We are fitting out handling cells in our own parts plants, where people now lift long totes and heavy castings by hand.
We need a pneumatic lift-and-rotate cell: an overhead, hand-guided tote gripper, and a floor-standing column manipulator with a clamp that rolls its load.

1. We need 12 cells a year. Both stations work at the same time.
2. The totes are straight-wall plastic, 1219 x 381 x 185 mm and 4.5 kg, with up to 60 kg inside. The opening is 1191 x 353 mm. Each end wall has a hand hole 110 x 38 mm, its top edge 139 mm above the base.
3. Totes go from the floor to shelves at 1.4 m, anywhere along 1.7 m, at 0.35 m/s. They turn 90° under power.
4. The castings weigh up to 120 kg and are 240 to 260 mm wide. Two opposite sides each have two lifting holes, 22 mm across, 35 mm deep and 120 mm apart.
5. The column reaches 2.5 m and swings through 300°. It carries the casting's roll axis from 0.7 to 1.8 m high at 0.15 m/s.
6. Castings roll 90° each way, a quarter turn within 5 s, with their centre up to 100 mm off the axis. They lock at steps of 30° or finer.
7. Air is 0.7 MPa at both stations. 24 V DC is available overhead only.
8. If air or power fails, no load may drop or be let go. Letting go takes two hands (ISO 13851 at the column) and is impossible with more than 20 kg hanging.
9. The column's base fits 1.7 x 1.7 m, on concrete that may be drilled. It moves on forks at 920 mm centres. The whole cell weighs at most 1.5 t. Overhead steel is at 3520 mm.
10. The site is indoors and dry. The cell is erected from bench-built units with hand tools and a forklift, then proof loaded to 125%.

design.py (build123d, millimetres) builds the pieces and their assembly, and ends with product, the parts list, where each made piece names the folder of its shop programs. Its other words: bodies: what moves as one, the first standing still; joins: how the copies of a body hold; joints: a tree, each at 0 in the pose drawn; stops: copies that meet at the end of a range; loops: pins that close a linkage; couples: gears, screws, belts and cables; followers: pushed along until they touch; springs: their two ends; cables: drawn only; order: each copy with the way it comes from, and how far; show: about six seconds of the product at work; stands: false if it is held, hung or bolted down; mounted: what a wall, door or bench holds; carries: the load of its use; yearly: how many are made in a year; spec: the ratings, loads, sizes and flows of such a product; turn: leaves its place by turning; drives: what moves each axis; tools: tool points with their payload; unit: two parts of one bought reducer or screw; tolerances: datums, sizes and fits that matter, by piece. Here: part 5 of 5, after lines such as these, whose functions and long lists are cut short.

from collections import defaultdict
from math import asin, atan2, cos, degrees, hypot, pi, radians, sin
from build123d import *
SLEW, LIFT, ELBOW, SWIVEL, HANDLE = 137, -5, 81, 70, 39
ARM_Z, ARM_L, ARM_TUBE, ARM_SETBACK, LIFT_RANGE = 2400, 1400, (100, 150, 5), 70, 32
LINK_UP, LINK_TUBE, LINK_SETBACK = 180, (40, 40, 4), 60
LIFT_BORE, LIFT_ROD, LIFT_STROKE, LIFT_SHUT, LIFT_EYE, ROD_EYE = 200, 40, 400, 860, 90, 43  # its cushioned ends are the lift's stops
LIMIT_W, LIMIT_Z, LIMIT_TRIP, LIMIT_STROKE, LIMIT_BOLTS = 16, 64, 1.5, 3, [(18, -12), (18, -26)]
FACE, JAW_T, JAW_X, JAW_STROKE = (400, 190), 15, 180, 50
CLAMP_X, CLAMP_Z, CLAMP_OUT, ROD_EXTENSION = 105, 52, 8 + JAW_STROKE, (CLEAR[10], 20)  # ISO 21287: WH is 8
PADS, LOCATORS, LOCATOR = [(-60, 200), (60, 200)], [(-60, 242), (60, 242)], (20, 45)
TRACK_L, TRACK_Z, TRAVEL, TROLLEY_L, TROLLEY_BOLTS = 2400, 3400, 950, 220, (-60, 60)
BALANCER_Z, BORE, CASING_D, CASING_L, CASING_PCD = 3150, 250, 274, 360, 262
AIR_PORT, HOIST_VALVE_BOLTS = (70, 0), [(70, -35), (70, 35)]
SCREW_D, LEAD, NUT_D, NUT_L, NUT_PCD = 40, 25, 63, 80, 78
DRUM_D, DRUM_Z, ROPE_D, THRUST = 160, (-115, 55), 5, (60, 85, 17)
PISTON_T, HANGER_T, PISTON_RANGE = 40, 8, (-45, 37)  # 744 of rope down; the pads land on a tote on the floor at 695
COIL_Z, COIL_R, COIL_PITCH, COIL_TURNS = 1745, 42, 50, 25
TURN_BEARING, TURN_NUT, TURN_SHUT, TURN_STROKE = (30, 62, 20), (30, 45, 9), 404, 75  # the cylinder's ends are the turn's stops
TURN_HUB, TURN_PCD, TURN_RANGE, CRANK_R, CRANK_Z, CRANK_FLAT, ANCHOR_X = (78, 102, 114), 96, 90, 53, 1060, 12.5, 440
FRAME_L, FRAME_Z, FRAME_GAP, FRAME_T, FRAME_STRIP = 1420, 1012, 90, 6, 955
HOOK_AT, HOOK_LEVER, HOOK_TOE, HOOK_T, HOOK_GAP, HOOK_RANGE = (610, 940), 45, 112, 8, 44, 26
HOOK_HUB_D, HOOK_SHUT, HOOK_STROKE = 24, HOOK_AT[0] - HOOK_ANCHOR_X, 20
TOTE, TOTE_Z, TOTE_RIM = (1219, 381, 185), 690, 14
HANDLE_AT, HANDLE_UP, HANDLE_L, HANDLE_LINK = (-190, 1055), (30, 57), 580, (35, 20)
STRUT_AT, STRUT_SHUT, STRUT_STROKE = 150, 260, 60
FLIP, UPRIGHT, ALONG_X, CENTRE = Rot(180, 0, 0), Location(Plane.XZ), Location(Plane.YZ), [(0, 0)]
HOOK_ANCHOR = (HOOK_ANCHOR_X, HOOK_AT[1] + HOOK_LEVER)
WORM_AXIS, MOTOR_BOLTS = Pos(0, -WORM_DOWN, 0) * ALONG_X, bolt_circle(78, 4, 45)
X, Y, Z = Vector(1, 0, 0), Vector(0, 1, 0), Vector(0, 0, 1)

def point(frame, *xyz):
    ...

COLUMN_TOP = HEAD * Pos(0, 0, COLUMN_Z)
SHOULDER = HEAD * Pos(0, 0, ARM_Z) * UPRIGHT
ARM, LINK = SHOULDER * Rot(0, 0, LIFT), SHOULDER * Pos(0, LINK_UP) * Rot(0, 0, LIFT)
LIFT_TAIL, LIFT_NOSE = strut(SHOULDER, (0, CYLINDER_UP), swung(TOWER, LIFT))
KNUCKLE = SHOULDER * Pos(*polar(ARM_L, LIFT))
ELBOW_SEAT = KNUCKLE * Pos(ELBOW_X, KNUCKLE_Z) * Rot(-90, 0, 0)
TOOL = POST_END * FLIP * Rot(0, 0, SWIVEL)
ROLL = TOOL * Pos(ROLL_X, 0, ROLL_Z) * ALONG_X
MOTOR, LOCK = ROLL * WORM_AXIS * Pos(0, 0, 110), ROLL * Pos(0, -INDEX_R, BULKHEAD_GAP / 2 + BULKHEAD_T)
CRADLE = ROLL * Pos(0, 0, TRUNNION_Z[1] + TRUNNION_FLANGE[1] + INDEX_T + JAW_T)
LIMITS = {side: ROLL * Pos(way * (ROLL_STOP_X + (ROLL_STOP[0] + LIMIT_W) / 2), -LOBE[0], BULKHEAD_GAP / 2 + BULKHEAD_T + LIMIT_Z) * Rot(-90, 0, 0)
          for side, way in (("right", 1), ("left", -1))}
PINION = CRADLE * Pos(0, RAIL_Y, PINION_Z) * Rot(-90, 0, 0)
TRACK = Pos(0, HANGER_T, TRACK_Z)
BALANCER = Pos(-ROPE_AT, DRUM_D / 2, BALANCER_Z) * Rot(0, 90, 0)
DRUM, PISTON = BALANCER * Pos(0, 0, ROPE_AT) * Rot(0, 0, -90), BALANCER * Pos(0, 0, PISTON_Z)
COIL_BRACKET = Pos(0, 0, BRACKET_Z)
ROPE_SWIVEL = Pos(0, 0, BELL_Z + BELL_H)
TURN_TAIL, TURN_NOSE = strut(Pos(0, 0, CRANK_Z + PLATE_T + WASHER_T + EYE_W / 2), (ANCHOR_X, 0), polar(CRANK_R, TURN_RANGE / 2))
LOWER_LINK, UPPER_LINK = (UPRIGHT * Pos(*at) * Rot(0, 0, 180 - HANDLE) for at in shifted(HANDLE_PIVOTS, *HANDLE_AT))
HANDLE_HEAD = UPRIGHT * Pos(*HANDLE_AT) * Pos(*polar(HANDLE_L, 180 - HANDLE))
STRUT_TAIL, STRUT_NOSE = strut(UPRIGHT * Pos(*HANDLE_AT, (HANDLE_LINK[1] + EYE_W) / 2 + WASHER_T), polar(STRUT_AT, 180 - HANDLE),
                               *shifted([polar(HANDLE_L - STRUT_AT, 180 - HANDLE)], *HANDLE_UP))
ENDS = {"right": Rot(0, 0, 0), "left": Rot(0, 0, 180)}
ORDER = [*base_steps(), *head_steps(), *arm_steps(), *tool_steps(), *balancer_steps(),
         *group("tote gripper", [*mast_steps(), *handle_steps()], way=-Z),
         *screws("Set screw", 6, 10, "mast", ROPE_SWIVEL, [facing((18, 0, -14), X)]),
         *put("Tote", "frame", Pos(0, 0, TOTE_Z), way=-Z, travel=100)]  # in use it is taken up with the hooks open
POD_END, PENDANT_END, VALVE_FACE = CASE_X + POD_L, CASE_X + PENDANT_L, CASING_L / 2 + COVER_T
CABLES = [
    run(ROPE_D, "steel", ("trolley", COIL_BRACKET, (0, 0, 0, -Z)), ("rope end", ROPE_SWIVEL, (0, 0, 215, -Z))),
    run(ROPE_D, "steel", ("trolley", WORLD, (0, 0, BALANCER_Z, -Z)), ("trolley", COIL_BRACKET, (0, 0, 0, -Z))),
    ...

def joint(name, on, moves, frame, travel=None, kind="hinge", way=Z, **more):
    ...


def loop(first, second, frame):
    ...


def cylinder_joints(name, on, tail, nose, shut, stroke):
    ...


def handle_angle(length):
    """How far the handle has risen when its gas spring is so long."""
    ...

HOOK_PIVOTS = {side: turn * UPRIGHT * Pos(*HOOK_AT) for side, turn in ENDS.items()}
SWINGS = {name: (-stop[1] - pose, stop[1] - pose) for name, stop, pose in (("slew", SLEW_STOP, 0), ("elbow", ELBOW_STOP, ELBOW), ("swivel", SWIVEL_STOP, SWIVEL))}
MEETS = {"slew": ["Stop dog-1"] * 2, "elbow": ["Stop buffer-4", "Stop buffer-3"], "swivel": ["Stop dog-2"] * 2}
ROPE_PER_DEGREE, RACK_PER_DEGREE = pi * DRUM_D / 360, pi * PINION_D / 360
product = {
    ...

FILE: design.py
    # Slew, elbow, swivel, travel and rope swivel are moved by hand. The three parking brakes are drawn released.
    "joints": [
        joint("slew", "ground", "head", COLUMN_TOP, SWINGS["slew"]),
        joint("lift", "head", "arm", SHOULDER, (-LIFT_RANGE - LIFT, LIFT_RANGE - LIFT)),
        joint("knuckle", "arm", "knuckle", KNUCKLE),
        joint("link", "head", "link", LINK),
        *cylinder_joints("lift", "head", LIFT_TAIL, LIFT_NOSE, LIFT_SHUT, LIFT_STROKE),
        joint("elbow", "knuckle", "outer arm", ELBOW_SEAT, SWINGS["elbow"]),
        joint("swivel", "outer arm", "tool", TOOL, SWINGS["swivel"]),
        joint("roll", "tool", "cradle", ROLL, (-90, 90)),
        joint("worm", "tool", "worm", ROLL * WORM_AXIS),
        joint("lock", "tool", "lock pin", LOCK, (0, 8), "slide"),
        *[joint(f"{side} jaw", "cradle", f"{side} jaw", CRADLE * turn * Pos(JAW_X, 0, CLAMP_Z), (0, JAW_STROKE), "slide", -X) for side, turn in ENDS.items()],
        joint("pinion", "cradle", "pinion", PINION),
        *[joint(f"{side} limit", "tool", f"{side} limit", limit, (0, LIMIT_STROKE), "slide", -Z) for side, limit in LIMITS.items()],
        joint("travel", "ground", "trolley", TRACK, (-TRAVEL, TRAVEL), "slide", X),
        joint("piston", "trolley", "piston", PISTON, PISTON_RANGE, "slide"),
        joint("drum", "piston", "drum", BALANCER),
        joint("hoist", "trolley", "rope end", COIL_BRACKET, [mm * pi * DRUM_D / LEAD for mm in PISTON_RANGE], "cord", -Z),
        joint("rope swivel", "rope end", "mast", ROPE_SWIVEL),
        joint("turn", "mast", "frame", Pos(0, 0, FRAME_Z), (0, TURN_RANGE)),
        *cylinder_joints("turn", "mast", TURN_TAIL, TURN_NOSE, TURN_SHUT, TURN_STROKE),
        *[joint(f"{side} hook", "frame", f"{side} hook", pivot, (0, HOOK_RANGE), way=-Z) for side, pivot in HOOK_PIVOTS.items()],
        *[each for side, turn in ENDS.items() for each in cylinder_joints(f"{side} hook", "frame", turn * UPRIGHT * Pos(*HOOK_ANCHOR),
                                                                           HOOK_PIVOTS[side] * Pos(0, HOOK_LEVER), HOOK_SHUT, HOOK_STROKE)],
        joint("handle", "mast", "lower link", LOWER_LINK, (handle_angle(STRUT_SHUT), handle_angle(STRUT_SHUT + STRUT_STROKE)), way=-Z, holds_by=["Strut barrel-1", "Strut rod-1"]),
        joint("handle head", "lower link", "handle", HANDLE_HEAD),
        joint("upper link", "mast", "upper link", UPPER_LINK),
        *cylinder_joints("strut", "lower link", STRUT_TAIL, STRUT_NOSE, STRUT_SHUT, STRUT_STROKE),
    ],
    "stops": [*[{"joint": name, "at": end, "between": [f"{name.title()} stop-1", other]} for name, ends in SWINGS.items() for end, other in zip(ends, MEETS[name])],
              *[{"joint": "roll", "at": end, "between": ["Index plate-1", f"Roll stop-{k}"]} for k, end in enumerate((-90, 90), 1)],
              *[{"joint": "piston", "at": end, "between": ["Piston-1", other]} for end, other in zip(PISTON_RANGE, ("Casing-1", "Air cover-1"))],
              *[{"joint": "travel", "at": end, "between": ["Trolley-1", f"Track buffer-{k}"]} for k, end in enumerate((TRAVEL, -TRAVEL), 1)]],
    "followers": [{"joint": f"{side} limit", "between": [f"Limit plunger-{k}", "Index plate-1"], "toward": -1} for k, side in enumerate(LIMITS, 1)],
    "loops": [loop("link", "knuckle", KNUCKLE * Pos(0, LINK_UP)), loop("lift rod", "arm", LIFT_NOSE), loop("turn rod", "frame", TURN_NOSE),
              *[loop(f"{side} hook rod", f"{side} hook", pivot * Pos(0, HOOK_LEVER)) for side, pivot in HOOK_PIVOTS.items()],
              loop("upper link", "handle", HANDLE_HEAD * Pos(*HANDLE_UP)), loop("strut rod", "upper link", STRUT_NOSE)],
    "couples": [{"follows": "worm", "drive": "roll", "ratio": 60, "between": ["Worm-1", "Worm wheel-1"], "unit": True},
                {"follows": "pinion", "drive": "right jaw", "ratio": 1 / RACK_PER_DEGREE, "between": ["Pinion-1", "Rack-1"], "unit": True},
                {"follows": "left jaw", "drive": "pinion", "ratio": RACK_PER_DEGREE, "between": ["Rack-2", "Pinion-1"], "unit": True},
                {"follows": "drum", "drive": "piston", "ratio": 360 / LEAD, "between": ["Ball nut-1", "Ball screw-1"], "unit": True},
                {"follows": "hoist", "drive": "drum", "ratio": ROPE_PER_DEGREE, "drum": "Drum-1"}],
    "springs": [{"copy": "Coiled lead-1", "from": ["trolley", [COIL_R + 6, 0, COIL_Z + COIL_PITCH * COIL_TURNS]], "to": ["rope end", [COIL_R + 6, 0, COIL_Z]]}],
    # At 0.7 MPa. Lift: 21.1 kN less 5% on a 375 lever, which shortens as the load's does. Roll: 5.6 and 8.2 N m x 60 x 0.45, which is the gearbox's rating too.
    # Piston: 33.5 kN less 5%, or 1580 N at the rope. Turn: 740 N on 34 at the least. Hooks: 880 N less the spring, on 40 at the least.
    # The lift's "brake" is its blocking valve, and the roll's is its self-locking worm and lock pin
    "drives": [{"joint": "lift", "by": ["Lift barrel-1", "Lift rod-1"], "rated": 7500, "peak": 7900, "speed": 10, "brake": True},
               {"joint": "roll", "by": ["Motor case-1", "Motor rotor-1"], "rated": 150, "peak": 220, "speed": 25, "brake": True},
               {"joint": "lock", "by": ["Lock barrel-1", "Lock pin-1"], "rated": 260, "peak": 320, "speed": 50},
               {"joint": "piston", "by": ["Casing-1", "Piston-1"], "rated": 31800, "peak": 33500, "speed": 20},
               {"joint": "turn", "by": ["Turn barrel-1", "Turn rod-1"], "rated": 25, "peak": 46, "speed": 30},
               *[{"joint": f"{side} jaw", "by": [f"Clamp barrel-{k}", f"Clamp rod-{k}"], "rated": 1900, "peak": 2000, "speed": 40} for k, side in enumerate(ENDS, 1)],
               *[{"joint": f"{side} hook", "by": [f"Hook barrel-{k}", f"Hook rod-{k}"], "rated": 30, "peak": 35, "speed": 30} for k, side in enumerate(ENDS, 1)]],
    "tools": [{"on": "Belly plate-1", "at": [0, 0, TOTE_Z + TOTE[2] / 2], "payload_kg": 60},
              {"on": "Face plate-1", "at": point(CRADLE, 0, 0, LOCATORS[0][1]), "payload_kg": 120}],
    "cables": CABLES,
    "order": ORDER,
    "show": [{"move": {"piston": -8, "handle": -25, "lift": -18}, "seconds": 1.2},
             {"move": {"travel": 500, "turn": 90, "rope swivel": -25, "right jaw": 50}, "seconds": 1.5},
             {"move": {"piston": 34.3, "handle": 20, "lift": 20, "slew": 70, "elbow": -40}, "seconds": 1.8},
             {"move": {"right hook": 26, "left hook": 26, "swivel": -60, "roll": 90}, "seconds": 1.5},
             {"move": {"lock": 8}, "seconds": 0.3}],
    "stands": False,
    "mounted": ["Track-1", *[f"Floor anchor-{k}" for k in range(1, 5)]],  # the fork pockets only bring the column to its place: unanchored, it would tip at full load and reach
    "carries": [{"on": [f"Hook-{k}" for k in range(1, 5)], "newtons": 590}, {"on": ["Jaw-1", "Jaw-2"], "newtons": 1180}],
    "spec": {"grams": 1280000, "volts": 24,
             "loads": [{"in": "Casing-1", "bar": 7}],
             "flows": [{"of": "air", "bar": 7, "bore": 8, "in": point(BALANCER, *AIR_PORT, VALVE_FACE - 6), "out": point(PISTON, 0, BORE / 4, PISTON_T + 15)}]},
}
